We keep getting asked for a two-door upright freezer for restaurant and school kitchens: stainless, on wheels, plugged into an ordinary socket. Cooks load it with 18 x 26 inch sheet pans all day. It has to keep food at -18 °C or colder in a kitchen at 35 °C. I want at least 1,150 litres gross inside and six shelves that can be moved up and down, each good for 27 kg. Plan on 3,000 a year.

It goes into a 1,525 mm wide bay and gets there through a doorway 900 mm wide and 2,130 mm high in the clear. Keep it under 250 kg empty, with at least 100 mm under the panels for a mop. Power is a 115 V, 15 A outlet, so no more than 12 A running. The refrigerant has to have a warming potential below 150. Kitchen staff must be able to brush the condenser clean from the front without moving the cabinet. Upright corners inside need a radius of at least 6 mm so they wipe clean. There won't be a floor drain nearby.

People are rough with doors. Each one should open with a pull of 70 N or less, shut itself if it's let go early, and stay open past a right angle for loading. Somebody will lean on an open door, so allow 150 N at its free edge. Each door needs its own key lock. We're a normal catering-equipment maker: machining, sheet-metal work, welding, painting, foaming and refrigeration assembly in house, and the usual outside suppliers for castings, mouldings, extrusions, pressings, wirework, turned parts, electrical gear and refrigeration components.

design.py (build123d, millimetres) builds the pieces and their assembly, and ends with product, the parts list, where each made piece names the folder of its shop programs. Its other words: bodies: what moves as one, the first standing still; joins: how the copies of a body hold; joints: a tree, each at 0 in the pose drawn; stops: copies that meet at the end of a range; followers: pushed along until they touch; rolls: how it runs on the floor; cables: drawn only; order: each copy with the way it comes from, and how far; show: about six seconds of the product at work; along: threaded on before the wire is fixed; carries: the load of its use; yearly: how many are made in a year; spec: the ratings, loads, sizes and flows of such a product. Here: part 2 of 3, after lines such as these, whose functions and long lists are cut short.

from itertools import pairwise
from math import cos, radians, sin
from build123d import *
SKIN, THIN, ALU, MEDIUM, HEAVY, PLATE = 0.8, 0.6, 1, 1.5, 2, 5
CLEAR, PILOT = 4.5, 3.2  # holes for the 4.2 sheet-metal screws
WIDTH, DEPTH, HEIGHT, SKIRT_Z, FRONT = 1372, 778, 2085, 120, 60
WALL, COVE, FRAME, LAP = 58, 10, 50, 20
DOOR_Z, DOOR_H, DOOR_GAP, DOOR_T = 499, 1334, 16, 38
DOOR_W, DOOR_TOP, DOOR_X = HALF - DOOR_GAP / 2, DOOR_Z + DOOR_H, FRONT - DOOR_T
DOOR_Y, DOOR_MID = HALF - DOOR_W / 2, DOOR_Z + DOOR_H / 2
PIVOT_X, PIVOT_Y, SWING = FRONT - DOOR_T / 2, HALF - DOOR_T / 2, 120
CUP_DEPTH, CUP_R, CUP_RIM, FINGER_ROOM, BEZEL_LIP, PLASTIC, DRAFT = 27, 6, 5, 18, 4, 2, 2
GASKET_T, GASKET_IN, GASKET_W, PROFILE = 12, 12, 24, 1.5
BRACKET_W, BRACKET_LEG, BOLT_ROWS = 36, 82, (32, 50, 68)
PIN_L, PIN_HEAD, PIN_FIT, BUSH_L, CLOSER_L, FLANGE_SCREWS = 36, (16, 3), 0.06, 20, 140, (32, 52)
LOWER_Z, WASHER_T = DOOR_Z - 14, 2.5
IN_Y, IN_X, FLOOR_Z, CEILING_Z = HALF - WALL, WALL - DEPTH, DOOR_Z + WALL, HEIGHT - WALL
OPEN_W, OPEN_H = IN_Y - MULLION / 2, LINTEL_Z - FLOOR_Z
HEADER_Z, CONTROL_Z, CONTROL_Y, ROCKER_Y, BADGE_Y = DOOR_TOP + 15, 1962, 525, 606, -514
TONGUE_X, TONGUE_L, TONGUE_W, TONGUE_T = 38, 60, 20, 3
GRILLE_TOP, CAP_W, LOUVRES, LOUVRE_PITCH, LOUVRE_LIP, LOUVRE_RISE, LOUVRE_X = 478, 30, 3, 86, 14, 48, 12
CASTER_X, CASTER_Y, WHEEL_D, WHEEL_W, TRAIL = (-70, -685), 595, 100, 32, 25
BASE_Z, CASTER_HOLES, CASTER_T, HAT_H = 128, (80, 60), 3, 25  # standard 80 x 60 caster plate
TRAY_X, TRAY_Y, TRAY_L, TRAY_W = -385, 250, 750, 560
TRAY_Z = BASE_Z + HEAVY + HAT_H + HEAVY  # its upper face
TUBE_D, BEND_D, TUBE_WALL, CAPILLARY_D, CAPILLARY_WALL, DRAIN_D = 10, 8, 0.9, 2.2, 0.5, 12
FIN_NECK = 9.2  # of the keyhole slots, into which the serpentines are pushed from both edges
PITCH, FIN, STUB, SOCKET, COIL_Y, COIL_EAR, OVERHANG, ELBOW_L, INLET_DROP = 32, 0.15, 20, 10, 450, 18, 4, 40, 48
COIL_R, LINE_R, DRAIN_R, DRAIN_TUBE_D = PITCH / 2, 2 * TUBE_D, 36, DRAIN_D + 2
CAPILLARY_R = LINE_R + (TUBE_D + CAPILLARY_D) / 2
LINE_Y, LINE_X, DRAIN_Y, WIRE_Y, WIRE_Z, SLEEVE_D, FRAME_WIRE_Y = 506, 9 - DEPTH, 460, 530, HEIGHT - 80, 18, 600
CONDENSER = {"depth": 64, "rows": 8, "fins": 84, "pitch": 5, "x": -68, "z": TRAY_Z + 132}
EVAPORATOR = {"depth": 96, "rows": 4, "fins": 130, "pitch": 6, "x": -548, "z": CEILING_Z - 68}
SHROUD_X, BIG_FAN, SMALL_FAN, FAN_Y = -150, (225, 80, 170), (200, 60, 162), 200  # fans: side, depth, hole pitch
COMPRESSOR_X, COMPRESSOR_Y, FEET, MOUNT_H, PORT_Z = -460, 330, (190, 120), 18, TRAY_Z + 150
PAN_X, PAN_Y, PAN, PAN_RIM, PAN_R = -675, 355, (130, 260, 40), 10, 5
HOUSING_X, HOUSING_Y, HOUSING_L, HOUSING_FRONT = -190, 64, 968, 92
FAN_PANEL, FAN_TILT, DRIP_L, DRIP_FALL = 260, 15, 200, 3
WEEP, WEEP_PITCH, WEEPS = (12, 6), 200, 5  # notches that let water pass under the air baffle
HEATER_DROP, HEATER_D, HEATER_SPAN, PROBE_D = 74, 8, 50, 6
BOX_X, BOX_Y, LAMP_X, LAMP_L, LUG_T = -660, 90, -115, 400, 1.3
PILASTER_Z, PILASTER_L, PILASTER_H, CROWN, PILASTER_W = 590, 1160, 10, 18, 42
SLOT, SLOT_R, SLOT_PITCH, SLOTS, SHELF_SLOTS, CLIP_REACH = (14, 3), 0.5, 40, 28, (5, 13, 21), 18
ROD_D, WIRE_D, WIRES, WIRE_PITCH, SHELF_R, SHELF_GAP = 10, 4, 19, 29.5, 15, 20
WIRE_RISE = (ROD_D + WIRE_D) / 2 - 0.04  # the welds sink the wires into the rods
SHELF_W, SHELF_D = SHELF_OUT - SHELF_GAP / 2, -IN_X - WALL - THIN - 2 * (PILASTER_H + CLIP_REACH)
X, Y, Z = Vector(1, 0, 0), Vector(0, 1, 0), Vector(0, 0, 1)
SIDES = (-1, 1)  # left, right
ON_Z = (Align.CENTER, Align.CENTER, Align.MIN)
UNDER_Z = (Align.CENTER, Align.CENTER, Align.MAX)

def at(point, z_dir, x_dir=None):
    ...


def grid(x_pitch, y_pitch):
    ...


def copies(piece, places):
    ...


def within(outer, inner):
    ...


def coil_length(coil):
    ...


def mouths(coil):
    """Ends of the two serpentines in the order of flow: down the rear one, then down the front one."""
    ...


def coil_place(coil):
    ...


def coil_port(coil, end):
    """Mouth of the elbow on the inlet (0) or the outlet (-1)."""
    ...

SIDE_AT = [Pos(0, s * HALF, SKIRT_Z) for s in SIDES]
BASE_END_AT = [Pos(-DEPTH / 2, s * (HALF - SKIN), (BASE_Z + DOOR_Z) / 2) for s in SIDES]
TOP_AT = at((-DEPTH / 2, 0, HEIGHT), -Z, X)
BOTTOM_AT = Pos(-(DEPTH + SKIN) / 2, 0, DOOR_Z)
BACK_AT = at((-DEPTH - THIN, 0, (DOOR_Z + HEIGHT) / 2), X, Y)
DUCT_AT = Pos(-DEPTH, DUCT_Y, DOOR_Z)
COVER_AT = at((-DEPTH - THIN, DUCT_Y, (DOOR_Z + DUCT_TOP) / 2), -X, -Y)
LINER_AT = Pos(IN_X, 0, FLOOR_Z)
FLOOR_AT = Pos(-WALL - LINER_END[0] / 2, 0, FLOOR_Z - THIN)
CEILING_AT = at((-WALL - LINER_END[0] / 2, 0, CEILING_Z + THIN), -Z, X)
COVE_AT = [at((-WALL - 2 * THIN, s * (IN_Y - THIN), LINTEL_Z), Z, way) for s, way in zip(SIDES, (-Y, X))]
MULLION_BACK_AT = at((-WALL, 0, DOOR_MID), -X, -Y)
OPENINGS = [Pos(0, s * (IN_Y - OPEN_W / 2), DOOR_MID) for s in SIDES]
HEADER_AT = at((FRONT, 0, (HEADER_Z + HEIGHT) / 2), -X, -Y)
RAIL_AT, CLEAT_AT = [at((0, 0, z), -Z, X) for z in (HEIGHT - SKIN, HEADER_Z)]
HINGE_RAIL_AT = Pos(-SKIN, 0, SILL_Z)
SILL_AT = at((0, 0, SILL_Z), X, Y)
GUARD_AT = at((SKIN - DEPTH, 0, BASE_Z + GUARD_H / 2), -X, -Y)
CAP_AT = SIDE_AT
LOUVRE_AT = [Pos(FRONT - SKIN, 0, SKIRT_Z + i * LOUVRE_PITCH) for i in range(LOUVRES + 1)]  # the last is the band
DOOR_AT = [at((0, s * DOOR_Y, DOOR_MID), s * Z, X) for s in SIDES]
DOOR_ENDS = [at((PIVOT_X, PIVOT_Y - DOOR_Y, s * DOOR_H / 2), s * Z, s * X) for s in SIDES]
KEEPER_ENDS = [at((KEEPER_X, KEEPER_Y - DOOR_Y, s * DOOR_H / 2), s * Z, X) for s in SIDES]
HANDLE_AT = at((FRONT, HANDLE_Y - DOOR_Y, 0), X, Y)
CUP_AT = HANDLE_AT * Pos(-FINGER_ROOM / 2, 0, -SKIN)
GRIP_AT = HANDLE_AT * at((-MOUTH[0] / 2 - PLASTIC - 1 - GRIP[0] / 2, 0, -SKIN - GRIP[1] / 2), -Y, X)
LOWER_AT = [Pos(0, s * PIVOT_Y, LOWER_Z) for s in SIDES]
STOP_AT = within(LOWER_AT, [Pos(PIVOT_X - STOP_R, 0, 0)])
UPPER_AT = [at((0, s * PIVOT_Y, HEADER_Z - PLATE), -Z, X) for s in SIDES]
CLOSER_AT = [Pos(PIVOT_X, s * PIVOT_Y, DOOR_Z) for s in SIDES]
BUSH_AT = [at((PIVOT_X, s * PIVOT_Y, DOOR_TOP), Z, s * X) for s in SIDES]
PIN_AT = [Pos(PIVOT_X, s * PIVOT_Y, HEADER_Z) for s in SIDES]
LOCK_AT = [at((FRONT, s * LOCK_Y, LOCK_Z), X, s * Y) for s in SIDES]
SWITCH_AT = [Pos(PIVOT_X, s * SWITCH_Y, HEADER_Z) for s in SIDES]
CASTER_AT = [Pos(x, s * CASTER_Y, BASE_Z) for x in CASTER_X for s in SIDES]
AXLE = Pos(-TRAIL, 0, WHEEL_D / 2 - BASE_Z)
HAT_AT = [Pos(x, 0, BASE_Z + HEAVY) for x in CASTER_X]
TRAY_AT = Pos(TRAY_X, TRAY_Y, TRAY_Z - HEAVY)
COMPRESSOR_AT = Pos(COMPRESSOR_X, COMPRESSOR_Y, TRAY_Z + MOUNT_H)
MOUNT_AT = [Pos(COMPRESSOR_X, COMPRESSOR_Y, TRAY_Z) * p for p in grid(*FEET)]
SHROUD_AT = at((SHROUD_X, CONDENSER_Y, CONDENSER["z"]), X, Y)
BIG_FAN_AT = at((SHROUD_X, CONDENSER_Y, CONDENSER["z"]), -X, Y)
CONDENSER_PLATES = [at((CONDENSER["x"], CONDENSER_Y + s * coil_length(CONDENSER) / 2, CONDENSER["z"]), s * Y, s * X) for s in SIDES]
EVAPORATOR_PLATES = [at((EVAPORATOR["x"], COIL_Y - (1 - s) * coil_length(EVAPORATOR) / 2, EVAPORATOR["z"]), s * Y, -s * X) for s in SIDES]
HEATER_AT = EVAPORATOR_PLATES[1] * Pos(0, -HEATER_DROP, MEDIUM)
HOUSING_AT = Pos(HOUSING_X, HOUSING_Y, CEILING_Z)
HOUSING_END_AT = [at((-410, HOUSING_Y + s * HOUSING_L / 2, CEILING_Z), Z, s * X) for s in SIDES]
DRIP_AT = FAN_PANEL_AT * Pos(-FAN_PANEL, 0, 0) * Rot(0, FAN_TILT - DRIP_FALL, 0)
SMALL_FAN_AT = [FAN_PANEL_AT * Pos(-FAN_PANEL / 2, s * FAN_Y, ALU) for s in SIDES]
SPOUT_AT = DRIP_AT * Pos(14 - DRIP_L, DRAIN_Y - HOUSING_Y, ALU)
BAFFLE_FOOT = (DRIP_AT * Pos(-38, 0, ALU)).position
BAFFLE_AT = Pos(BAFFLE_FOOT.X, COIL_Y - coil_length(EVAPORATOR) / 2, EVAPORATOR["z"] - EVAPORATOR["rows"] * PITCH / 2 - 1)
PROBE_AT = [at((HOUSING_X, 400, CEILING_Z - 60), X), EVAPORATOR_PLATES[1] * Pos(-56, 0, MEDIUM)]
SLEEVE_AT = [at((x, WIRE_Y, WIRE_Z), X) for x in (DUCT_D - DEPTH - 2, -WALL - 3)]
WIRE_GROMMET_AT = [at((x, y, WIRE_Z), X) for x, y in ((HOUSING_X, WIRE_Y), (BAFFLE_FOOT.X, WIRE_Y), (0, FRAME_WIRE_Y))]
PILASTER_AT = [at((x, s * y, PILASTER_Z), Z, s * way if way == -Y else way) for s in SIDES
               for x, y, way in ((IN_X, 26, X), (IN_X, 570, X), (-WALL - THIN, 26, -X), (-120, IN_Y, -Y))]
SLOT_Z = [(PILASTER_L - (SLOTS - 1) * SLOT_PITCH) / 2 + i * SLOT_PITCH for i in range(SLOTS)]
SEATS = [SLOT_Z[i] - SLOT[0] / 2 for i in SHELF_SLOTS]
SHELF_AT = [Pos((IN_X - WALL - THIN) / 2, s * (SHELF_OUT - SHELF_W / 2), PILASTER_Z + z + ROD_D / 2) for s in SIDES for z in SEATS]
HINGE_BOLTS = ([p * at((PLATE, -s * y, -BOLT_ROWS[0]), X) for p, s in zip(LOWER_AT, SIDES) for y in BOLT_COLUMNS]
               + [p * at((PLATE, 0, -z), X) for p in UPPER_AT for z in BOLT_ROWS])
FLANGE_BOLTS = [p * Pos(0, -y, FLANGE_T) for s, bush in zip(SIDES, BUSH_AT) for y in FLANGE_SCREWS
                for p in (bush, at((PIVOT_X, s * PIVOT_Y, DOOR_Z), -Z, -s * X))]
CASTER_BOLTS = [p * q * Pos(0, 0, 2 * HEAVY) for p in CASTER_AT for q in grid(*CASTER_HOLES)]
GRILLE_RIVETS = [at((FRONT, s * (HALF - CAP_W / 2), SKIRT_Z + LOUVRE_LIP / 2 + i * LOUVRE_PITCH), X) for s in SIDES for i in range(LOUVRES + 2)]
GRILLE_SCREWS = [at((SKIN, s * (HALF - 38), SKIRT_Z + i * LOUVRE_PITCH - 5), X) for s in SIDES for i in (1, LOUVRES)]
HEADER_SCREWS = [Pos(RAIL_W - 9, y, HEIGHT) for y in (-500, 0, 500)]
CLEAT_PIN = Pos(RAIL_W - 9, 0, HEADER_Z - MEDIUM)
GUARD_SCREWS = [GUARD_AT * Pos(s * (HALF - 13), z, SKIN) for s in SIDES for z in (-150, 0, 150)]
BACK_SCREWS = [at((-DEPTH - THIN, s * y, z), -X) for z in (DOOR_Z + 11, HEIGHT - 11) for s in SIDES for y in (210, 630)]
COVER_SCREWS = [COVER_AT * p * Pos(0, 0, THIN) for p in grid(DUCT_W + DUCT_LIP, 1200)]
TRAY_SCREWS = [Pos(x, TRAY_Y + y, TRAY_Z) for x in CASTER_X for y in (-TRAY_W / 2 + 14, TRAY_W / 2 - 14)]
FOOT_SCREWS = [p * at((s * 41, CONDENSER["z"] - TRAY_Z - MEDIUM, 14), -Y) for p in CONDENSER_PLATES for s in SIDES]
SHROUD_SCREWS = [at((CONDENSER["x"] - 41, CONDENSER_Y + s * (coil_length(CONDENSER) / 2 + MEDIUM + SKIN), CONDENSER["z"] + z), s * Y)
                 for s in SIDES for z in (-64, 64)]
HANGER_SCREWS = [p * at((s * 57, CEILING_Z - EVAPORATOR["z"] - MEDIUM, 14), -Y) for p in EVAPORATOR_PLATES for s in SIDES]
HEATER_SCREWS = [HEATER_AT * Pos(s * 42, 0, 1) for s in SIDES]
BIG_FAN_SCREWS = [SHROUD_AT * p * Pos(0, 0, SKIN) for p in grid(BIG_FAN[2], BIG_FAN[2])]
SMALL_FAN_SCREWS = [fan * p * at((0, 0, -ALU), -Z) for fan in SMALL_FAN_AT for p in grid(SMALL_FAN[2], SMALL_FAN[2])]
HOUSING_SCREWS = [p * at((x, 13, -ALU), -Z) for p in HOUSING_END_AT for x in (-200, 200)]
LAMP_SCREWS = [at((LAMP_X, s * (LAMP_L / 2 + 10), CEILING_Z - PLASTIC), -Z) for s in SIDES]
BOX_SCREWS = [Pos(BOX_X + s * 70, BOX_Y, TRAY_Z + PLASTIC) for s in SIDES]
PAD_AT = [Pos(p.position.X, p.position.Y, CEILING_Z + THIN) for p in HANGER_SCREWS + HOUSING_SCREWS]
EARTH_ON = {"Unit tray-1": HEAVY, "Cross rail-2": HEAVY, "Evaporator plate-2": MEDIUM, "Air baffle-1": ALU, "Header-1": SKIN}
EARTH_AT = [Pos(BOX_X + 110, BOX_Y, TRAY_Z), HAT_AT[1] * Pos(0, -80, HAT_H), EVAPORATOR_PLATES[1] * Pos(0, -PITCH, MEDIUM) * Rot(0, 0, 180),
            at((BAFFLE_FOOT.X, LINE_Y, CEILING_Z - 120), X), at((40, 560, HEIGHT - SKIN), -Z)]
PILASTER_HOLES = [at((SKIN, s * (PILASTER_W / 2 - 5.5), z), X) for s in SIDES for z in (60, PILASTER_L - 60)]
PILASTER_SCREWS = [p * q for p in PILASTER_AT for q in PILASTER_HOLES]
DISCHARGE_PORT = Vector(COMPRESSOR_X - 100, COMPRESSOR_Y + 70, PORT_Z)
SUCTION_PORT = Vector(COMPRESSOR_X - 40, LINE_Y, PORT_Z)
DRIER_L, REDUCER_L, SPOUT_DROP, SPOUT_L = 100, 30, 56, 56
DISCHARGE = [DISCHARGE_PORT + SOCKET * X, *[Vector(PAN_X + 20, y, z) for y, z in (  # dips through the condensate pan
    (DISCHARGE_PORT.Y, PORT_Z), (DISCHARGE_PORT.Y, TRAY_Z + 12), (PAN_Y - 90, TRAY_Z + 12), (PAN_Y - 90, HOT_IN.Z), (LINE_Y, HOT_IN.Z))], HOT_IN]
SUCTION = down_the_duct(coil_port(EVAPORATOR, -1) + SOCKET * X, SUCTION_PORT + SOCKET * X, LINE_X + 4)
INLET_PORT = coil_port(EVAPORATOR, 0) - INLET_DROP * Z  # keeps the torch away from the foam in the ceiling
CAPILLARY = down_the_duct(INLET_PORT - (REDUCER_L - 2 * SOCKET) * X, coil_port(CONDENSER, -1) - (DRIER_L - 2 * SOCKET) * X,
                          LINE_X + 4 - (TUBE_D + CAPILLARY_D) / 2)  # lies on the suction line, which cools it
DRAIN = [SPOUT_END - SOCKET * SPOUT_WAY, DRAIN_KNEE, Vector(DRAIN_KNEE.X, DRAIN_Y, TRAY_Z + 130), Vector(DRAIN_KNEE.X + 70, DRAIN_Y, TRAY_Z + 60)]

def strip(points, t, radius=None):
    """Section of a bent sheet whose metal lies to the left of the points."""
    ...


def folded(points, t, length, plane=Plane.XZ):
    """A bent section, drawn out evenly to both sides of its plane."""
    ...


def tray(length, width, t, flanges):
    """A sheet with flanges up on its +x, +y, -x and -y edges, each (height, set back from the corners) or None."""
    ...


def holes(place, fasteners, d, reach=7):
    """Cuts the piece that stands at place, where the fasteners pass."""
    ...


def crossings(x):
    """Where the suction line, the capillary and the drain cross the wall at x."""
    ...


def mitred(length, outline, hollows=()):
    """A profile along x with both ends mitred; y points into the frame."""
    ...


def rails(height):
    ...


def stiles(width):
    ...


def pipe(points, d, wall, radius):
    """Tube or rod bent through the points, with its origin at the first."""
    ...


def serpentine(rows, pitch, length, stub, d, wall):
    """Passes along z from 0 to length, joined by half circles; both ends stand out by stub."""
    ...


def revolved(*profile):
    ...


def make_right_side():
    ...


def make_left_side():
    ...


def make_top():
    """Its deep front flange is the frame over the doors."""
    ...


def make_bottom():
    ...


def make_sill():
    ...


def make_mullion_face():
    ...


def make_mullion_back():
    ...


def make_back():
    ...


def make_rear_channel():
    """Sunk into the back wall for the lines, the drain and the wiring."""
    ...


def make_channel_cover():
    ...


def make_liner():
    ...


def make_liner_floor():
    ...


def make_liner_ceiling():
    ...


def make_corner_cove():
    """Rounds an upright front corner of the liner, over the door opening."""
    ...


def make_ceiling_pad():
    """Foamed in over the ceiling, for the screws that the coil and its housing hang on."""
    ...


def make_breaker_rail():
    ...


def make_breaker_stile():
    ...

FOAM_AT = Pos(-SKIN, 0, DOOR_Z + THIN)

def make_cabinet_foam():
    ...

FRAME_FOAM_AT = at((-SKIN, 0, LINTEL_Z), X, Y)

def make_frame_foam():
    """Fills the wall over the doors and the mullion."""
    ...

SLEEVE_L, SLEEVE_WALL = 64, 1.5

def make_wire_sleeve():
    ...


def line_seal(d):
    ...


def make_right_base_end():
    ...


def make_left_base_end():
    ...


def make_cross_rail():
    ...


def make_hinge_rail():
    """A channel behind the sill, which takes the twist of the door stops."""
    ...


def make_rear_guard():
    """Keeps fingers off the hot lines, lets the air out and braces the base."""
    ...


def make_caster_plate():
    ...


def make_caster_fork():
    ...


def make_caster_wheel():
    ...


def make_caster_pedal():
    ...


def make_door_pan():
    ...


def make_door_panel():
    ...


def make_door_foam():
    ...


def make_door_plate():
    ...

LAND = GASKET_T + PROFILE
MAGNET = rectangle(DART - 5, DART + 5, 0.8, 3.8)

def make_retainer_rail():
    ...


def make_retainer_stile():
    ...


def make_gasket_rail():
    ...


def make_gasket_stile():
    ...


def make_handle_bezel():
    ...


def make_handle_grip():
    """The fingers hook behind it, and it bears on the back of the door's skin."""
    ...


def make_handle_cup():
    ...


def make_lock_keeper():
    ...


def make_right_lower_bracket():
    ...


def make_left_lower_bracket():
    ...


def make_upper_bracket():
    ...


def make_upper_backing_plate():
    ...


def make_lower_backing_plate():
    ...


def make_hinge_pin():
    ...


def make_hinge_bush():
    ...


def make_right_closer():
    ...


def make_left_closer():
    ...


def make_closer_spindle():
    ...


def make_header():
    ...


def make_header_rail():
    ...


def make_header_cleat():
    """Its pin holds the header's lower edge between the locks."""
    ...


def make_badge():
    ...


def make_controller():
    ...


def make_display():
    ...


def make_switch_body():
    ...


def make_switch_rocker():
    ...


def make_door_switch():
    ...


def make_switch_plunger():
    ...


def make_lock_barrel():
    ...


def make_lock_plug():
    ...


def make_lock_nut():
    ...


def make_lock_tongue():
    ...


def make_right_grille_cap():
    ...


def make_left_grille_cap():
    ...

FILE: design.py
def make_louvre():
    x, z = LOUVRE_X - FRONT + SKIN, LOUVRE_LIP + LOUVRE_RISE
    with BuildPart() as louvre:
        add(folded([(0, 0), (0, LOUVRE_LIP), (x, z), (x, z + LOUVRE_LIP)], SKIN, WIDTH - 4))
        holes(LOUVRE_AT[0], GRILLE_RIVETS, 3.1)
    return louvre.part

def make_grille_band():
    top = GRILLE_TOP - LOUVRE_AT[-1].position.Z
    with BuildPart() as band:
        add(folded([(-LOUVRE_LIP, 0), (0, 0), (0, top), (-46, top)], SKIN, WIDTH - 4))
        holes(LOUVRE_AT[-1], GRILLE_RIVETS, 3.1)
        with Locations(*[LOUVRE_AT[-1].inverse() * p for p in STOP_AT]):
            Box(18, BRACKET_W + 2, 20, mode=Mode.SUBTRACT)  # room for the stop screws' nuts
    return band.part


# Coils
def fin_flanges(coil):
    y = coil["rows"] * PITCH / 2
    return [((-5, s * y), (5, s * y)) for s in SIDES]


def tube_slots(coil):
    with BuildSketch() as slots:
        with GridLocations(PITCH, PITCH, 2, coil["rows"]):
            Circle(TUBE_D / 2)
        with GridLocations(PITCH + 60, PITCH, 2, coil["rows"]):
            Rectangle(60, FIN_NECK)
    return slots.sketch


def fin_stack(coil):
    with BuildPart() as fin:
        with BuildSketch():
            Rectangle(coil["depth"], coil["rows"] * PITCH)
            add(tube_slots(coil), mode=Mode.SUBTRACT)
        extrude(amount=FIN)
    flanges = copies(Box(10, FIN, coil_length(coil), align=ON_Z), [Pos(0, s * (coil["rows"] * PITCH - FIN) / 2) for s in SIDES])
    return Part() + (copies(fin.part, [Pos(0, 0, i * coil["pitch"]) for i in range(coil["fins"])]) + flanges)


def make_condenser_fins():
    return fin_stack(CONDENSER)


def make_evaporator_fins():
    return fin_stack(EVAPORATOR)


def coil_tube(coil):
    return serpentine(coil["rows"], PITCH, coil_length(coil) + 2 * OVERHANG, STUB - OVERHANG, TUBE_D, TUBE_WALL)


def make_condenser_tube():
    return coil_tube(CONDENSER)


def make_evaporator_tube():
    return coil_tube(EVAPORATOR)


def crossover(coil):
    """From the foot of the rear serpentine to the head of the front one."""
    a, b = mouths(coil)[1:3]
    return [a, a + PITCH * Z, b + PITCH * Z, b]


def make_condenser_crossover():
    return pipe(crossover(CONDENSER), BEND_D, TUBE_WALL, COIL_R)


def make_evaporator_crossover():
    return pipe(crossover(EVAPORATOR), BEND_D, TUBE_WALL, COIL_R)


ELBOW = [(0, 0, 0), (0, 0, LINE_Y - COIL_Y - STUB + SOCKET), (ELBOW_L, 0, LINE_Y - COIL_Y - STUB + SOCKET)]


def make_coil_elbow():
    return pipe(ELBOW, BEND_D, TUBE_WALL, COIL_R)


INLET = [*ELBOW[:2], (0, -INLET_DROP, ELBOW[1][2]), (ELBOW_L, -INLET_DROP, ELBOW[1][2])]


def make_inlet_bend():
    return pipe(INLET, BEND_D, TUBE_WALL, COIL_R)


def tubes(coil):
    return [coil_place(coil) * Pos(x, 0, -OVERHANG) for x in (PITCH / 2, -PITCH / 2)]


def in_mouths(coil, *ends):
    return [coil_place(coil) * Pos(mouths(coil)[end]) for end in ends]


def coil_plate(coil, foot, toe):
    """End plate of a coil, with its flange at y = foot and its free edge at y = -toe."""
    with BuildPart() as plate:
        add(folded([(-toe, 0), (foot, 0), (foot, 24)], MEDIUM, coil["depth"] + 2 * COIL_EAR, Plane.YZ))
        extrude(tube_slots(coil), MEDIUM, mode=Mode.SUBTRACT)
    return plate.part


def make_condenser_plate():
    with BuildPart() as plate:
        add(coil_plate(CONDENSER, CONDENSER["z"] - TRAY_Z, CONDENSER["rows"] * PITCH / 2))
        holes(CONDENSER_PLATES[0], FOOT_SCREWS, CLEAR)
        for place in CONDENSER_PLATES:
            holes(place, SHROUD_SCREWS, PILOT)
    return plate.part


def make_evaporator_plate():
    with BuildPart() as plate:
        add(coil_plate(EVAPORATOR, CEILING_Z - EVAPORATOR["z"], HEATER_DROP + 9))
        with BuildSketch():
            with Locations((0, -HEATER_DROP)):
                SlotCenterToCenter(HEATER_SPAN, HEATER_D + 0.2)
        extrude(amount=MEDIUM, mode=Mode.SUBTRACT)
        holes(EVAPORATOR_PLATES[1], HANGER_SCREWS, CLEAR)
        holes(EVAPORATOR_PLATES[1], HEATER_SCREWS, PILOT)
        holes(EVAPORATOR_PLATES[1], PROBE_AT[1:], PROBE_D)
        holes(EVAPORATOR_PLATES[1], EARTH_AT[2:3], 4)
    return plate.part


def make_defrost_heater():
    reach = coil_length(EVAPORATOR) + 10
    with BuildPart() as heater:
        with Locations(at((0, 0, -reach), Z, Y)):
            add(serpentine(2, HEATER_SPAN, reach, 0, HEATER_D, 0))
        Box(96, 14, 1, align=ON_Z)
        Box(HEATER_SPAN + 12, 12, 18, align=ON_Z)  # terminals and cut-out
        holes(HEATER_AT, HEATER_SCREWS, CLEAR)
    return heater.part


def make_probe():
    r = PROBE_D / 2
    return revolved((0, -14), (r - 0.5, -14), (r - 0.5, -6), (r + 0.4, -MEDIUM), (r - 0.1, -MEDIUM), (r - 0.1, 0), (4.5, 0), (4.5, 6), (0, 6))

def make_evaporator_housing():
    """Fan panel and drip tray in one."""
    knee, heel = [(HOUSING_AT.inverse() * p).position for p in (DRIP_AT, DRIP_AT * Pos(-DRIP_L, 0, 0))]
    with BuildPart() as housing:
        add(folded([(heel.X, heel.Z + 25), (heel.X, heel.Z), (knee.X, knee.Z), (0, -HOUSING_FRONT), (0, 0), (-LAP, 0)], ALU, HOUSING_L))
        holes(HOUSING_AT, SMALL_FAN_AT, SMALL_FAN[0] - 10)
        holes(HOUSING_AT, SMALL_FAN_SCREWS, CLEAR)
        holes(HOUSING_AT, [SPOUT_AT], DRAIN_D + 0.1)
        holes(HOUSING_AT, PROBE_AT[:1], PROBE_D)
        holes(HOUSING_AT, WIRE_GROMMET_AT[:1], SLEEVE_D)
    return housing.part

def make_air_baffle():
    """Shuts the way round the coil; its origin is the middle of its window's lower edge."""
    foot, top = [z - BAFFLE_AT.position.Z for z in (BAFFLE_FOOT.Z, CEILING_Z - 1)]
    with BuildPart() as baffle:
        with BuildSketch(Plane.YZ):
            with Locations((HOUSING_Y - BAFFLE_AT.position.Y, foot)):
                Rectangle(HOUSING_L, top - foot, align=(Align.CENTER, Align.MIN))
            with Locations((0, -3 * ALU)):
                Rectangle(coil_length(EVAPORATOR), 2 * top, align=(Align.CENTER, Align.MIN), mode=Mode.SUBTRACT)
            with Locations((HOUSING_Y - BAFFLE_AT.position.Y, foot)), GridLocations(WEEP_PITCH, WEEP_PITCH, WEEPS, 1):
                Rectangle(WEEP[0], 2 * WEEP[1], mode=Mode.SUBTRACT)
        extrude(amount=-ALU)
        add(folded([(0, -4 * ALU), (0, 0), (-COIL_EAR - 4, 0)], ALU, coil_length(EVAPORATOR) - 60))
        holes(BAFFLE_AT, WIRE_GROMMET_AT[1:2], SLEEVE_D)
        holes(BAFFLE_AT, EARTH_AT[3:4], 4)
    return baffle.part


def make_wire_grommet():
    r = SLEEVE_D / 2
    return revolved((r - 1.5, 2), (r + 2, 2), (r + 2, 0), (r, 0), (r, -ALU), (r + 1, -ALU), (r, -4), (r - 1.5, -4))


def make_housing_end():
    with BuildPart() as end:
        add(folded([(22, 0), (0, 0), (0, -176)], ALU, 480, Plane.YZ))
        holes(HOUSING_END_AT[1], HOUSING_SCREWS, CLEAR)
    return end.part


SPOUT = [(0, 0, 0), (0, 0, -SPOUT_DROP), (-SPOUT_L, 0, -SPOUT_DROP)]


def make_drain_spout():
    return pipe(SPOUT, DRAIN_D, TUBE_WALL, DRAIN_R)


def make_drain_tube():
    return pipe(DRAIN, DRAIN_TUBE_D, TUBE_WALL, DRAIN_R)


def make_lamp():
    with BuildPart() as lamp:
        Box(30, LAMP_L, 16, align=UNDER_Z)
        fillet(lamp.edges().filter_by(Axis.Y).group_by(Axis.Z)[0], 10)
        Box(20, LAMP_L + 40, PLASTIC, align=UNDER_Z)
        holes(Pos(LAMP_X, 0, CEILING_Z), LAMP_SCREWS, CLEAR)
    return lamp.part


def fan_frame(side, depth, pitch):
    with BuildPart() as guard:
        with BuildSketch():
            for r in range(side // 2 - 11, 30, -11):
                Circle(r)
                Circle(r - 2, mode=Mode.SUBTRACT)
            Circle(30)
            for angle in (0, 90):
                Rectangle(side - 4, 4, rotation=angle)
        extrude(amount=2)
    with BuildPart() as frame:
        with BuildSketch():
            RectangleRounded(side, side, 12)
            Circle(side / 2 - 5, mode=Mode.SUBTRACT)
            with Locations(*grid(pitch, pitch)):
                Circle(PILOT / 2, mode=Mode.SUBTRACT)
        extrude(amount=depth)
        with Locations((0, 0, 0), (0, 0, depth - 2)):
            add(guard.part)
        Cylinder(4, depth, align=ON_Z)
    return frame.part


def fan_rotor(side, depth, pitch):
    with BuildPart() as rotor:
        with Locations((0, 0, depth / 2)):
            Cylinder(36, depth - 4.4)
            with PolarLocations(side / 4 + 5, 5):
                Box(side / 2 - 32, 52, 2, rotation=(35, 0, 0))
        Cylinder(4.05, 2 * depth, mode=Mode.SUBTRACT)
    return rotor.part


# Condensing unit
def make_unit_tray():
    with BuildPart() as plate:
        add(tray(TRAY_L, TRAY_W, HEAVY, [None, (20, 0), None, (20, 0)]))
        holes(TRAY_AT, TRAY_SCREWS, CLEAR)
        holes(TRAY_AT, FOOT_SCREWS + BOX_SCREWS, PILOT)
        holes(TRAY_AT, MOUNT_AT, 6)
        holes(TRAY_AT, EARTH_AT[:1], 4)
    return plate.part


def make_fan_shroud():
    size = (coil_length(CONDENSER) + 2 * (MEDIUM + SKIN), CONDENSER["rows"] * PITCH + 2 * SKIN + 1)
    reach = CONDENSER["x"] - PITCH - SHROUD_X
    with BuildPart() as shroud:
        add(tray(*size, SKIN, [(reach - 1, 5), (reach, 0), (reach - 1, 5), None]))
        Hole(BIG_FAN[0] / 2 - 5)
        holes(SHROUD_AT, BIG_FAN_SCREWS + SHROUD_SCREWS, CLEAR)
    return shroud.part


def make_compressor():
    discharge, suction = [port - COMPRESSOR_AT.position for port in (DISCHARGE_PORT, SUCTION_PORT)]
    with BuildPart() as compressor:
        with BuildSketch():
            RectangleRounded(165, 240, 75)
        extrude(amount=205)
        fillet(compressor.edges().group_by(Axis.Z)[-1], 55)
        chamfer(compressor.edges().group_by(Axis.Z)[0], 45)
        with BuildSketch():
            RectangleRounded(FEET[0] + 34, FEET[1] + 34, 17)
            with Locations(*grid(*FEET)):
                Circle(8, mode=Mode.SUBTRACT)
        extrude(amount=3)
        with Locations((0, -135, 95)):
            Box(70, 50, 70)  # terminals, start relay and overload protector
        with Locations(at(discharge, X), at((-100, -40, discharge.Z), X)):
            Cylinder(BEND_D / 2, 50, align=ON_Z)  # discharge and charging stubs
        with Locations(at(discharge, X)):
            Cylinder(BEND_D / 2 - TUBE_WALL, 40, mode=Mode.SUBTRACT)
        with Locations(suction):
            add(pipe([suction, suction + 40 * X, suction + 40 * X - 65 * Y], BEND_D, TUBE_WALL, COIL_R))
    return compressor.part


def make_grommet():
    return revolved((3.1, 0), (14, 0), (14, MOUNT_H), (8, MOUNT_H), (8, MOUNT_H + 3), (10, MOUNT_H + 3), (9, MOUNT_H + 6), (3.1, MOUNT_H + 6))


def make_drier():
    mouth, tail = BEND_D / 2 + 0.05, CAPILLARY_D / 2 + 0.05
    return revolved((mouth, 0), (5, 0), (5, 12), (9.5, 22), (9.5, DRIER_L - 24), (2.2, DRIER_L - 12), (2.2, DRIER_L), (tail, DRIER_L),
                    (tail, DRIER_L - 12), (8.5, DRIER_L - 25), (8.5, 23), (mouth, 12))


def make_reducer():
    mouth, tail = BEND_D / 2 + 0.05, CAPILLARY_D / 2 + 0.05
    return revolved((mouth, 0), (5, 0), (5, 12), (2.2, REDUCER_L - 11), (2.2, REDUCER_L), (tail, REDUCER_L), (tail, REDUCER_L - 12), (mouth, 11))


def make_discharge_line():
    return pipe(DISCHARGE, TUBE_D, TUBE_WALL, LINE_R)


def make_suction_line():
    return pipe(SUCTION, TUBE_D, TUBE_WALL, LINE_R)


def make_capillary():
    return pipe(CAPILLARY, CAPILLARY_D, CAPILLARY_WALL, CAPILLARY_R)


def pan_form(grow):
    """All that lies above a face of the pan: its inside (grow = 0) or its outside (grow = the sheet)."""
    length, width, depth = PAN
    with BuildPart() as form:
        with BuildSketch(Plane.XY.offset(THIN - grow)):
            RectangleRounded(length + 2 * grow, width + 2 * grow, 25 + grow)
        extrude(amount=depth)
        fillet(form.edges().group_by(Axis.Z)[0], PAN_R + grow)
        with Locations((0, 0, depth + THIN - grow)):
            Box(2 * length, 2 * width, 20, align=ON_Z)
        fillet(form.faces().filter_by(Plane.XY).sort_by(Axis.Z)[1].inner_wires()[0].edges(), PAN_R + THIN - grow)
    return form.part


def make_condensate_pan():
    with BuildPart() as pan:
        add(pan_form(THIN))
        add(pan_form(0), mode=Mode.SUBTRACT)
        with BuildSketch():
            RectangleRounded(PAN[0] + 2 * PAN_RIM, PAN[1] + 2 * PAN_RIM, 25 + PAN_RIM)
        extrude(amount=2 * PAN[2], mode=Mode.INTERSECT)
    return pan.part


def make_junction_box():
    with BuildPart() as box:
        Box(120, 90, 60, align=ON_Z)
        fillet(box.edges().filter_by(Axis.Z), 6)
        Box(156, 20, PLASTIC, align=ON_Z)
        holes(Pos(BOX_X, BOX_Y, TRAY_Z), BOX_SCREWS, CLEAR)
        with Locations(at((-60, 0, 32), X)):
            Cylinder(8, 24, mode=Mode.SUBTRACT)  # M16, for the cord's gland
    return box.part


def make_cord_gland():
    with BuildPart() as gland:
        add(revolved((4.5, -8), (8, -8), (8, 0), (10, 0), (10, 20), (7.5, 25), (4.5, 25)))
        with BuildSketch():
            RegularPolygon(10.5, 6, major_radius=False)
            Circle(4.5, mode=Mode.SUBTRACT)
        extrude(amount=4)
    return gland.part


def make_plug():
    """NEMA 5-15P: blades 12.7 apart and a round earth pin."""
    with BuildPart() as plug:
        Box(30, 42, 26, align=ON_Z)
        fillet(plug.edges().filter_by(Axis.Y), 6)
        with Locations(*[(s * 6.35, -29, 17) for s in SIDES]):
            Box(1.5, 16, 6.35)
        with Locations(at((0, -21, 5.1), -Y)):
            Cylinder(2.4, 21, align=ON_Z)
    return plug.part


# Shelves
PILASTER = [(0, PILASTER_W / 2), (0, CROWN / 2 - SKIN), (PILASTER_H - SKIN, CROWN / 2 - SKIN)]
PILASTER += [(x, -y) for x, y in reversed(PILASTER)]


def make_pilaster():
    with BuildPart() as pilaster:
        with BuildSketch():
            add(strip(PILASTER, SKIN))
        extrude(amount=PILASTER_L)
        with BuildSketch(Plane.YZ):
            with Locations(*[(0, z) for z in SLOT_Z]):
                RectangleRounded(SLOT[1], SLOT[0], SLOT_R)
        extrude(amount=PILASTER_H, mode=Mode.SUBTRACT)
        holes(Pos(), PILASTER_HOLES, CLEAR)
    return pilaster.part


# The hook hangs in a slot, the heel bears on the pilaster and the shelf's rod lies in the notch
CLIP = [(-5, -6), (-SKIN, -6), (-SKIN, 0), (1.2, 0), (1.2, -12), (0, -14), (0, -22), (4, -22), (27, -3), (27, 6),
        (CLIP_REACH + 5.5, 6), (CLIP_REACH + 5.5, 0), (CLIP_REACH - 5.5, 0), (CLIP_REACH - 5.5, 6), (-5, 6)]
CLIP_R = 0.8


def make_shelf_clip():
    with BuildPart() as clip:
        with BuildSketch() as outline:
            Polygon(*CLIP, align=None)
            fillet(outline.vertices(), CLIP_R)
        extrude(amount=MEDIUM)
    return clip.part


SHELF_FRAME = [(0.1, -SHELF_W / 2), *[(i * SHELF_D / 2, j * SHELF_W / 2) for i, j in ((1, -1), (1, 1), (-1, 1), (-1, -1))], (-0.1, -SHELF_W / 2)]
BAR_L, WIRE_L = SHELF_W - ROD_D, SHELF_D + 6


def make_shelf_frame():
    return pipe(SHELF_FRAME, ROD_D, 0, SHELF_R)


def rod(d, length):
    with BuildPart() as part:
        Cylinder(d / 2, length)
    return part.part


def make_shelf_bar():
    return rod(ROD_D, BAR_L)


def make_shelf_wire():
    return rod(WIRE_D, WIRE_L)


# Standard parts
def pan_screw(d, length, head_d, head_h, point=0.5):
    with BuildPart() as screw:
        add(revolved((0, -length), (d / 2 - min(point, d / 2 - 0.4), -length), (d / 2, point - length), (d / 2, 0), (head_d / 2, 0),
                     (head_d / 2, head_h / 2), (0.3 * head_d, head_h), (0, head_h)))
        with Locations((0, 0, head_h)):
            for angle in (0, 90):
                Box(d, 0.2 * d, head_h, rotation=(0, 0, angle), mode=Mode.SUBTRACT)
    return screw.part


def hexagon(flats, height, d, length=0):
    """A bolt, or without a length a nut."""
    with BuildPart() as part:
        with BuildSketch():
            RegularPolygon(flats / 2, 6, major_radius=False)
        extrude(amount=height)
        if length:
            Cylinder(d / 2, length, align=UNDER_Z)
        else:
            Hole(d / 2)
    return part.part


def make_stop_screw():
    with BuildPart() as screw:
        add(revolved((0, -10), (3, -10), (3, 0), (5, 0), (5, 6), (0, 6)))
        with BuildSketch(Plane.XY.offset(6)):
            RegularPolygon(2.5, 6, major_radius=False)
        extrude(amount=-3.3, mode=Mode.SUBTRACT)
    return screw.part


def nylon_nut(flats, height, d):
    with BuildPart() as nut:
        add(hexagon(flats, height, d))
        add(revolved((d / 2, height), (0.47 * flats, height), (0.4 * flats, 1.35 * height), (d / 2, 1.35 * height)))
    return nut.part


def make_earth_lug():
    with BuildPart() as ring:
        with BuildSketch():
            SlotCenterPoint((4, 0), (0, 0), 8)
            Circle(2.15, mode=Mode.SUBTRACT)
        extrude(amount=LUG_T)
    return ring.part


def make_rivet():
    return revolved((0, 1.8), (1.6, 1.3), (2.6, 0), (1.5, 0), (1.5, -2 * SKIN), (2.6, -2 * SKIN), (1.6, -2 * SKIN - 1.3), (0, -2 * SKIN - 1.8))


def washer(bore, d, t):
    return revolved((bore / 2, 0), (d / 2, 0), (d / 2, t), (bore / 2, t))


def stud(d, length):
    return revolved((0, 0), (d / 2, 0), (d / 2, length), (0, length))


PLUG_AT = Pos(-DEPTH + 30, 200, 0)
GLAND_AT = at((BOX_X - 60, BOX_Y, TRAY_Z + 32), -X)
CONTROL_AT, ROCKER_AT = [at((FRONT, y, CONTROL_Z), X, Y) for y in (CONTROL_Y, ROCKER_Y)]
PEDAL_AT = [p * AXLE * at((0, s * (WHEEL_W / 2 + 5.1), 0), s * Y, -s * X) for p, s in zip(CASTER_AT, SIDES * 2)]
CLIP_AT = within(PILASTER_AT, [at((PILASTER_H, MEDIUM / 2, z), -Y, X) for z in SEATS])
TONGUE_AT = within(LOCK_AT, [Pos(0, 0, TONGUE_X - FRONT)])

if __name__ == "__main__":
    screw, m4_screw = pan_screw(4.2, 9.5, 8, 3.5, 3.4), pan_screw(4, 8, 8, 3.1)
    assembly = Compound(children=[
        SIDE_AT[0] * make_left_side(),  # Left side-1
        SIDE_AT[1] * make_right_side(),  # Right side-1
        TOP_AT * make_top(),  # Top-1
        BOTTOM_AT * make_bottom(),  # Bottom-1
        SILL_AT * make_sill(),  # Sill-1
        at((0, 0, DOOR_MID), X, Y) * make_mullion_face(),  # Mullion face-1
        MULLION_BACK_AT * make_mullion_back(),  # Mullion back-1
        BACK_AT * make_back(),  # Back-1
        DUCT_AT * make_rear_channel(),  # Rear channel-1
        COVER_AT * make_channel_cover(),  # Channel cover-1
        LINER_AT * make_liner(),  # Liner-1
        FLOOR_AT * make_liner_floor(),  # Liner floor-1
        CEILING_AT * make_liner_ceiling(),  # Liner ceiling-1
        *copies(make_corner_cove(), COVE_AT),  # Corner cove
        *copies(make_breaker_rail(), within(OPENINGS, rails(OPEN_H))),  # Breaker rail
        *copies(make_breaker_stile(), within(OPENINGS, stiles(OPEN_W))),  # Breaker stile
        FOAM_AT * make_cabinet_foam(),  # Cabinet foam-1
        FRAME_FOAM_AT * make_frame_foam(),  # Frame foam-1
        *copies(make_wire_sleeve(), SLEEVE_AT),  # Wire sleeve
        *copies(rod(SLEEVE_D - 2 * SLEEVE_WALL - 0.04, 20), within(SLEEVE_AT, [Pos(0, 0, SLEEVE_L / 2)])),  # Sleeve seal

        crossings(IN_X)[0] * line_seal(TUBE_D),  # Suction seal-1
        crossings(IN_X)[1] * line_seal(CAPILLARY_D),  # Capillary seal-1
        crossings(IN_X)[2] * line_seal(DRAIN_TUBE_D),  # Drain seal-1
        *copies(make_ceiling_pad(), PAD_AT),  # Ceiling pad
        *copies(screw, BACK_SCREWS),  # Back screw
        *copies(screw, COVER_SCREWS),  # Cover screw
        BASE_END_AT[0] * make_left_base_end(),  # Left base end-1
        BASE_END_AT[1] * make_right_base_end(),  # Right base end-1
        *copies(make_cross_rail(), HAT_AT),  # Cross rail
        HINGE_RAIL_AT * make_hinge_rail(),  # Hinge rail-1
        GUARD_AT * make_rear_guard(),  # Rear guard-1
        *copies(screw, GUARD_SCREWS),  # Guard screw
        *copies(make_caster_plate(), CASTER_AT),  # Caster plate
        *copies(make_caster_fork(), CASTER_AT),  # Caster fork

        *copies(make_caster_wheel(), within(CASTER_AT, [AXLE * Rot(90, 0, 0)])),  # Caster wheel
        *copies(make_caster_pedal(), PEDAL_AT),  # Caster pedal
        *copies(hexagon(13, 5.3, 8, 20), CASTER_BOLTS),  # Caster bolt
        *copies(nylon_nut(13, 6.8, 8), within(CASTER_BOLTS, [at((0, 0, -2 * HEAVY - CASTER_T), -Z)])),  # Caster nut
        *copies(make_door_pan(), DOOR_AT),  # Door pan
        *copies(make_door_panel(), within(DOOR_AT, [at((LAND, 0, 0), X, Y)])),  # Door panel
        *copies(make_door_foam(), DOOR_AT),  # Door foam
        *copies(make_door_plate(), within(within(DOOR_AT, DOOR_ENDS), [Pos(0, 0, -SKIN - PLATE)])),  # Door plate
        *copies(make_retainer_rail(), within(DOOR_AT, rails(DOOR_H))),  # Retainer rail
        *copies(make_retainer_stile(), within(DOOR_AT, stiles(DOOR_W))),  # Retainer stile
        *copies(make_gasket_rail(), within(DOOR_AT, rails(DOOR_H))),  # Gasket rail
        *copies(make_gasket_stile(), within(DOOR_AT, stiles(DOOR_W))),  # Gasket stile
        *copies(mitred(DOOR_W, MAGNET), within(DOOR_AT, rails(DOOR_H))),  # Short magnet
        *copies(mitred(DOOR_H, MAGNET), within(DOOR_AT, stiles(DOOR_W))),  # Long magnet
        *copies(make_handle_bezel(), within(DOOR_AT, [HANDLE_AT])),  # Handle bezel
        *copies(make_handle_grip(), within(DOOR_AT, [GRIP_AT])),  # Handle grip
        *copies(make_handle_cup(), within(DOOR_AT, [CUP_AT])),  # Handle cup
        *copies(make_lock_keeper(), within(within(DOOR_AT, KEEPER_ENDS), [Pos(0, 0, PROFILE)])),  # Lock keeper
        LOWER_AT[0] * make_left_lower_bracket(),  # Left lower bracket-1
        LOWER_AT[1] * make_right_lower_bracket(),  # Right lower bracket-1
        *copies(make_upper_bracket(), UPPER_AT),  # Upper bracket
        *copies(make_lower_backing_plate(), [at(p.position - (PLATE + SKIN + HEAVY) * X, -X, Z) for p in HINGE_BOLTS[1:6:3]]),  # Lower backing plate
        *copies(make_upper_backing_plate(), within(UPPER_AT, [at((-SKIN, 0, -BOLT_ROWS[1]), -X, Y)])),  # Upper backing plate
        *copies(hexagon(8, 3.5, 5, 16), HINGE_BOLTS),  # Hinge bolt
        *copies(make_hinge_pin(), PIN_AT),  # Hinge pin
        *copies(make_hinge_bush(), BUSH_AT),  # Hinge bush
        CLOSER_AT[0] * make_left_closer(),  # Left closer-1
        CLOSER_AT[1] * make_right_closer(),  # Right closer-1
        *copies(make_closer_spindle(), within(LOWER_AT, [Pos(PIVOT_X, 0, 0)])),  # Closer spindle
        *copies(washer(13, 24, WASHER_T), within(LOWER_AT, [Pos(PIVOT_X, 0, 0)])),  # Thrust washer
        *copies(make_stop_screw(), STOP_AT),  # Stop screw
        *copies(hexagon(10, 3, 6), within(STOP_AT, [at((0, 0, -PLATE), -Z)])),  # Stop nut
        *copies(pan_screw(5, 12, 9.5, 3.7), FLANGE_BOLTS),  # Flange screw
        HEADER_AT * make_header(),  # Header-1
        RAIL_AT * make_header_rail(),  # Header rail-1
        CLEAT_AT * make_header_cleat(),  # Header cleat-1
        CLEAT_PIN * stud(4, 8),  # Cleat pin-1
        *copies(screw, HEADER_SCREWS),  # Header screw
        at((FRONT, BADGE_Y, CONTROL_Z), X, Y) * make_badge(),  # Badge-1
        CONTROL_AT * make_controller(),  # Controller-1
        CONTROL_AT * Pos(0, 0, 3) * make_display(),  # Display-1
        ROCKER_AT * make_switch_body(),  # Power switch-1
        ROCKER_AT * make_switch_rocker(),  # Power rocker-1
        *copies(make_door_switch(), within(SWITCH_AT, [Rot(180, 0, 0)])),  # Door switch
        *copies(make_switch_plunger(), within(SWITCH_AT, [Rot(180, 0, 0)])),  # Switch plunger
        *copies(make_lock_barrel(), LOCK_AT),  # Lock barrel
        *copies(make_lock_plug(), LOCK_AT),  # Lock plug
        *copies(make_lock_nut(), within(LOCK_AT, [at((0, 0, -SKIN), -Z)])),  # Lock nut
        *copies(make_lock_tongue(), TONGUE_AT),  # Lock tongue
        *copies(washer(4.3, 12, 1), within(TONGUE_AT, [Rot(180, 0, 0)])),  # Tongue washer
        *copies(m4_screw, within(TONGUE_AT, [at((0, 0, -1), -Z)])),  # Tongue screw
        CAP_AT[0] * make_left_grille_cap(),  # Left grille cap-1
        CAP_AT[1] * make_right_grille_cap(),  # Right grille cap-1
        *copies(make_louvre(), LOUVRE_AT[:-1]),  # Louvre
        LOUVRE_AT[-1] * make_grille_band(),  # Grille band-1
        *copies(make_rivet(), GRILLE_RIVETS),  # Grille rivet
        *copies(screw, GRILLE_SCREWS),  # Grille screw
        coil_place(EVAPORATOR) * make_evaporator_fins(),  # Evaporator fins-1
        *copies(make_evaporator_tube(), tubes(EVAPORATOR)),  # Evaporator tube
        *copies(make_evaporator_crossover(), in_mouths(EVAPORATOR, 1)),  # Evaporator crossover
        *copies(make_evaporator_plate(), EVAPORATOR_PLATES),  # Evaporator plate
        coil_place(CONDENSER) * make_condenser_fins(),  # Condenser fins-1
        *copies(make_condenser_tube(), tubes(CONDENSER)),  # Condenser tube
        *copies(make_condenser_crossover(), in_mouths(CONDENSER, 1)),  # Condenser crossover
        *copies(make_condenser_plate(), CONDENSER_PLATES),  # Condenser plate
        *copies(make_coil_elbow(), in_mouths(EVAPORATOR, -1) + in_mouths(CONDENSER, 0, -1)),  # Coil elbow
        *copies(make_inlet_bend(), in_mouths(EVAPORATOR, 0)),  # Inlet bend
        *copies(m4_screw, HANGER_SCREWS),  # Hanger screw
        HEATER_AT * make_defrost_heater(),  # Defrost heater-1
        *copies(screw, HEATER_SCREWS),  # Heater screw
        *copies(make_probe(), PROBE_AT),  # Probe
        HOUSING_AT * make_evaporator_housing(),  # Evaporator housing-1
        *copies(make_housing_end(), HOUSING_END_AT),  # Housing end
        BAFFLE_AT * make_air_baffle(),  # Air baffle-1
        *copies(make_wire_grommet(), WIRE_GROMMET_AT),  # Wire grommet
        *copies(m4_screw, HOUSING_SCREWS),  # Housing screw
        *copies(fan_frame(*SMALL_FAN), SMALL_FAN_AT),  # Evaporator fan
        *copies(fan_rotor(*SMALL_FAN), SMALL_FAN_AT),  # Evaporator rotor
        *copies(screw, SMALL_FAN_SCREWS + BIG_FAN_SCREWS),  # Fan screw
        SPOUT_AT * make_drain_spout(),  # Drain spout-1
        Pos(DRAIN[0]) * make_drain_tube(),  # Drain tube-1
        Pos(LAMP_X, 0, CEILING_Z) * make_lamp(),  # Lamp-1
        *copies(screw, LAMP_SCREWS),  # Lamp screw
        TRAY_AT * make_unit_tray(),  # Unit tray-1
        *copies(screw, TRAY_SCREWS),  # Tray screw
        *copies(screw, FOOT_SCREWS + BOX_SCREWS),  # Unit screw
        SHROUD_AT * make_fan_shroud(),  # Fan shroud-1
        *copies(screw, SHROUD_SCREWS),  # Shroud screw
        BIG_FAN_AT * fan_frame(*BIG_FAN),  # Condenser fan-1
        BIG_FAN_AT * fan_rotor(*BIG_FAN),  # Condenser rotor-1
        COMPRESSOR_AT * make_compressor(),  # Compressor-1
        *copies(make_grommet(), MOUNT_AT),  # Grommet
        *copies(stud(6, 35), within(MOUNT_AT, [Pos(0, 0, -HEAVY)])),  # Compressor stud
        *copies(nylon_nut(10, 5.2, 6), within(MOUNT_AT, [Pos(0, 0, MOUNT_H + 6)])),  # Compressor nut
        at(coil_port(CONDENSER, -1) + SOCKET * X, -X) * make_drier(),  # Drier-1
        at(INLET_PORT + SOCKET * X, -X) * make_reducer(),  # Reducer-1
        Pos(DISCHARGE[0]) * make_discharge_line(),  # Discharge line-1
        Pos(SUCTION[0]) * make_suction_line(),  # Suction line-1
        Pos(CAPILLARY[0]) * make_capillary(),  # Capillary-1
        Pos(PAN_X, PAN_Y, TRAY_Z) * make_condensate_pan(),  # Condensate pan-1
        Pos(BOX_X, BOX_Y, TRAY_Z) * make_junction_box(),  # Junction box-1
        GLAND_AT * make_cord_gland(),  # Cord gland-1
        *copies(stud(4, 12), [p * Pos(0, 0, -t) for p, t in zip(EARTH_AT, EARTH_ON.values())]),  # Earth stud
        *copies(make_earth_lug(), EARTH_AT),  # Earth lug
        *copies(hexagon(7, 3.2, 4), within(EARTH_AT, [Pos(0, 0, LUG_T)])),  # Earth nut
        PLUG_AT * make_plug(),  # Plug-1
        *copies(make_pilaster(), PILASTER_AT),  # Pilaster
        *copies(screw, PILASTER_SCREWS),  # Pilaster screw
        *copies(make_shelf_clip(), CLIP_AT),  # Shelf clip
        *copies(make_shelf_frame(), within(SHELF_AT, [Pos(SHELF_FRAME[0])])),  # Shelf frame

        *copies(make_shelf_bar(), within(SHELF_AT, [at((s * SHELF_D / 6, 0, 0), Y) for s in SIDES])),  # Shelf bar
        *copies(make_shelf_wire(), within(SHELF_AT, [at((0, (i - WIRES // 2) * WIRE_PITCH, WIRE_RISE), X) for i in range(WIRES)])),  # Shelf wire
    ])


def names(piece, count, first=0):
    return [f"{piece}-{first + i + 1}" for i in range(count)]


def put(pieces, way=None, travel=40, **more):
    step = {"put": [pieces] if isinstance(pieces, str) else pieces, **more}
    return {**step, "from": way, "travel": travel} if way else step


def group(name, *steps):
    return {"group": name, "steps": list(steps)}


def drive(piece, places, numbers=None, travel=20):
    """One step for each direction in which the screws go in."""
    ways = {}
    for i in numbers or range(len(places)):
        ways.setdefault(tuple(round(v, 4) + 0 for v in Plane(places[i]).z_dir), []).append(f"{piece}-{i + 1}")
    return [put(screws, way, travel) for way, screws in ways.items()]


def join(kind, pieces, *others):
    return [[a, b, kind] for a in ([pieces] if isinstance(pieces, str) else pieces) for b in others]


def made(material, finish, *pieces):
    return {p: {"folder": p.lower().replace(" ", "_"), "material": material, "finish": finish} for p in pieces}


def bought(name, *pieces, **more):
    return {p: {"bought": name, **more} for p in pieces}


def thread(male, d, pitch, start, end):
    return [{"male": male, "d": d, "pitch": pitch, "from": start, "to": end}]


def hinge(name, on, place, axis, **more):
    return {"name": name, "type": "hinge", "on": on, "moves": name, "at": place.position, "axis": axis, **more}


def cable(finish, d, *corners):
    corners, through = [Vector(c) for c in corners], []
    for a, b in pairwise(corners):
        way, ease = (b - a).normalized(), min(10, (b - a).length / 3)
        through += [["frame", a if a == corners[0] else a + way * ease, way], ["frame", b if b == corners[-1] else b - way * ease, way]]
    return {"d": d, "finish": f"{finish} plastic", "through": through}


def leads(shift, *corners, d=2):
    """Two cores side by side."""
    return [cable(finish, d, *[Vector(c) + s * (d / 2 + 0.1) * shift for c in corners]) for finish, s in zip(("black", "white"), SIDES)]


def lug(i, off=0):
    """The tail of an earth lug, or a point that stands off it."""
    return (EARTH_AT[i] * Pos(9, 0, LUG_T + off)).position


def earth_steps(i):
    up = Plane(EARTH_AT[i]).z_dir
    return [put(f"Earth stud-{i + 1}", -up, 15), put(f"Earth lug-{i + 1}", up, 15), put(f"Earth nut-{i + 1}", up, 15)]

UP_TO_CEILING = [-400 * Z, DEPTH * X]
HANDS = ("left", "right")
CLOSERS, LOWER_BRACKETS = ["Left closer-1", "Right closer-1"], ["Left lower bracket-1", "Right lower bracket-1"]
COIL_ENDS = {"Evaporator": ["Inlet bend-1", "Coil elbow-1"], "Condenser": ["Coil elbow-2", "Coil elbow-3"]}
SIDE_PANELS, BASE_ENDS = ["Left side-1", "Right side-1"], ["Left base end-1", "Right base end-1"]
DOOR_ONE = ("Door pan", "Door panel", "Door foam", "Handle bezel", "Handle grip", "Handle cup", "Hinge bush")
DOOR_TWO = ("Door plate", "Retainer rail", "Retainer stile", "Gasket rail", "Gasket stile", "Short magnet", "Long magnet", "Lock keeper")


def door_pieces(i):
    return [f"{p}-{i + 1}" for p in DOOR_ONE] + [c for p in DOOR_TWO for c in names(p, 2, 2 * i)] + names("Flange screw", 4, 4 * i) + [CLOSERS[i]]


def door_joins(i):
    one, two = lambda p: f"{p}-{i + 1}", lambda p: names(p, 2, 2 * i)
    return (join("glue", [one("Door pan"), one("Door panel"), one("Handle cup")], one("Door foam"))
            + join("glue", [one("Handle bezel"), one("Handle grip"), one("Handle cup"), *two("Door plate"), *two("Lock keeper")], one("Door pan"))
            + join("glue", two("Retainer rail") + two("Retainer stile"), one("Door pan"), one("Door panel"))
            + join("weld", two("Gasket rail"), *two("Gasket stile"))  # hot-plate welded mitres
            + [[g, r, "snap"] for p in ("rail", "stile") for g, r in zip(two(f"Gasket {p}"), two(f"Retainer {p}"))])


def door_steps(i):
    one, two, up = lambda p: f"{p}-{i + 1}", lambda p: names(p, 2, 2 * i), SIDES[i] * Z
    return [group(f"inner door {i}", put(one("Door panel")), put(two("Retainer rail"), -X), put(two("Retainer stile"), -X)),
            group(f"gasket stiles {i}", put(two("Gasket stile")), put(two("Long magnet"), Z, DOOR_H)),
            group(f"gasket rails {i}", put(two("Gasket rail")), put(two("Short magnet"), Y, DOOR_W)),
            group(f"door {i}", put(one("Door pan")), put(two("Door plate"), -X, 60), put(one("Handle grip"), -X, 60), put(one("Handle cup"), -X, 60), put(one("Handle bezel"), X),
                  put(two("Lock keeper")[0], -up), put(two("Lock keeper")[1], up), put(one("Hinge bush"), Z),
                  put([CLOSERS[i], one("Closer spindle")], -Z, CLOSER_L + 10), *drive("Flange screw", FLANGE_BOLTS, range(4 * i, 4 * i + 4)),
                  put(f"@inner door {i}", -X), put(one("Door foam"), in_place="poured"), put(f"@gasket rails {i}", -X), put(f"@gasket stiles {i}", -X)),
            group(f"upper hinge {i}", put(one("Upper bracket")), put(one("Hinge pin"), Z)),
            put(f"@door {i}", X, 100), put(f"@upper hinge {i}", path=[PIN_L * Z, 100 * X]), put(one("Thrust washer"), -Z),
            group(f"lower hinge {i}", put(LOWER_BRACKETS[i]), put(one("Stop screw"), Z), put(one("Stop nut"), -Z, 15)),
            put(f"@lower hinge {i}", path=[-12 * Z, 100 * X])]


def coil_joins(coil):
    rows = names(f"{coil} tube", 2)
    return (join("snap", rows, f"{coil} fins-1", *names(f"{coil} plate", 2))  # pushed in flattened, then blown up round and tight
            + join("solder", rows, f"{coil} crossover-1")  # brazed by torch, as are all the lines
            + [[end, row, "solder"] for end, row in zip(COIL_ENDS[coil], rows)])


def coil_steps(coil, end_plate):
    return [put(f"{coil} fins-1"), put(f"{coil} plate-1", -Y, 10), put(end_plate, Y, 10), put(f"{coil} tube-1", -X, 60), put(f"{coil} tube-2", X, 60),
            put(f"{coil} crossover-1", Y, 20), put(COIL_ENDS[coil], Y, 20)]


def pilaster_steps(i):
    place = Plane(PILASTER_AT[i])
    clear = place.origin + 60 * place.x_dir
    path = [60 * place.x_dir, (OPENINGS[i // 4].position.Y - clear.Y) * Y, DEPTH * X]
    return [put(f"Pilaster-{i + 1}", path=path), put(names("Pilaster screw", 4, 4 * i), path=path), put(names("Shelf clip", 3, 3 * i), path=[7 * Z, *path])]
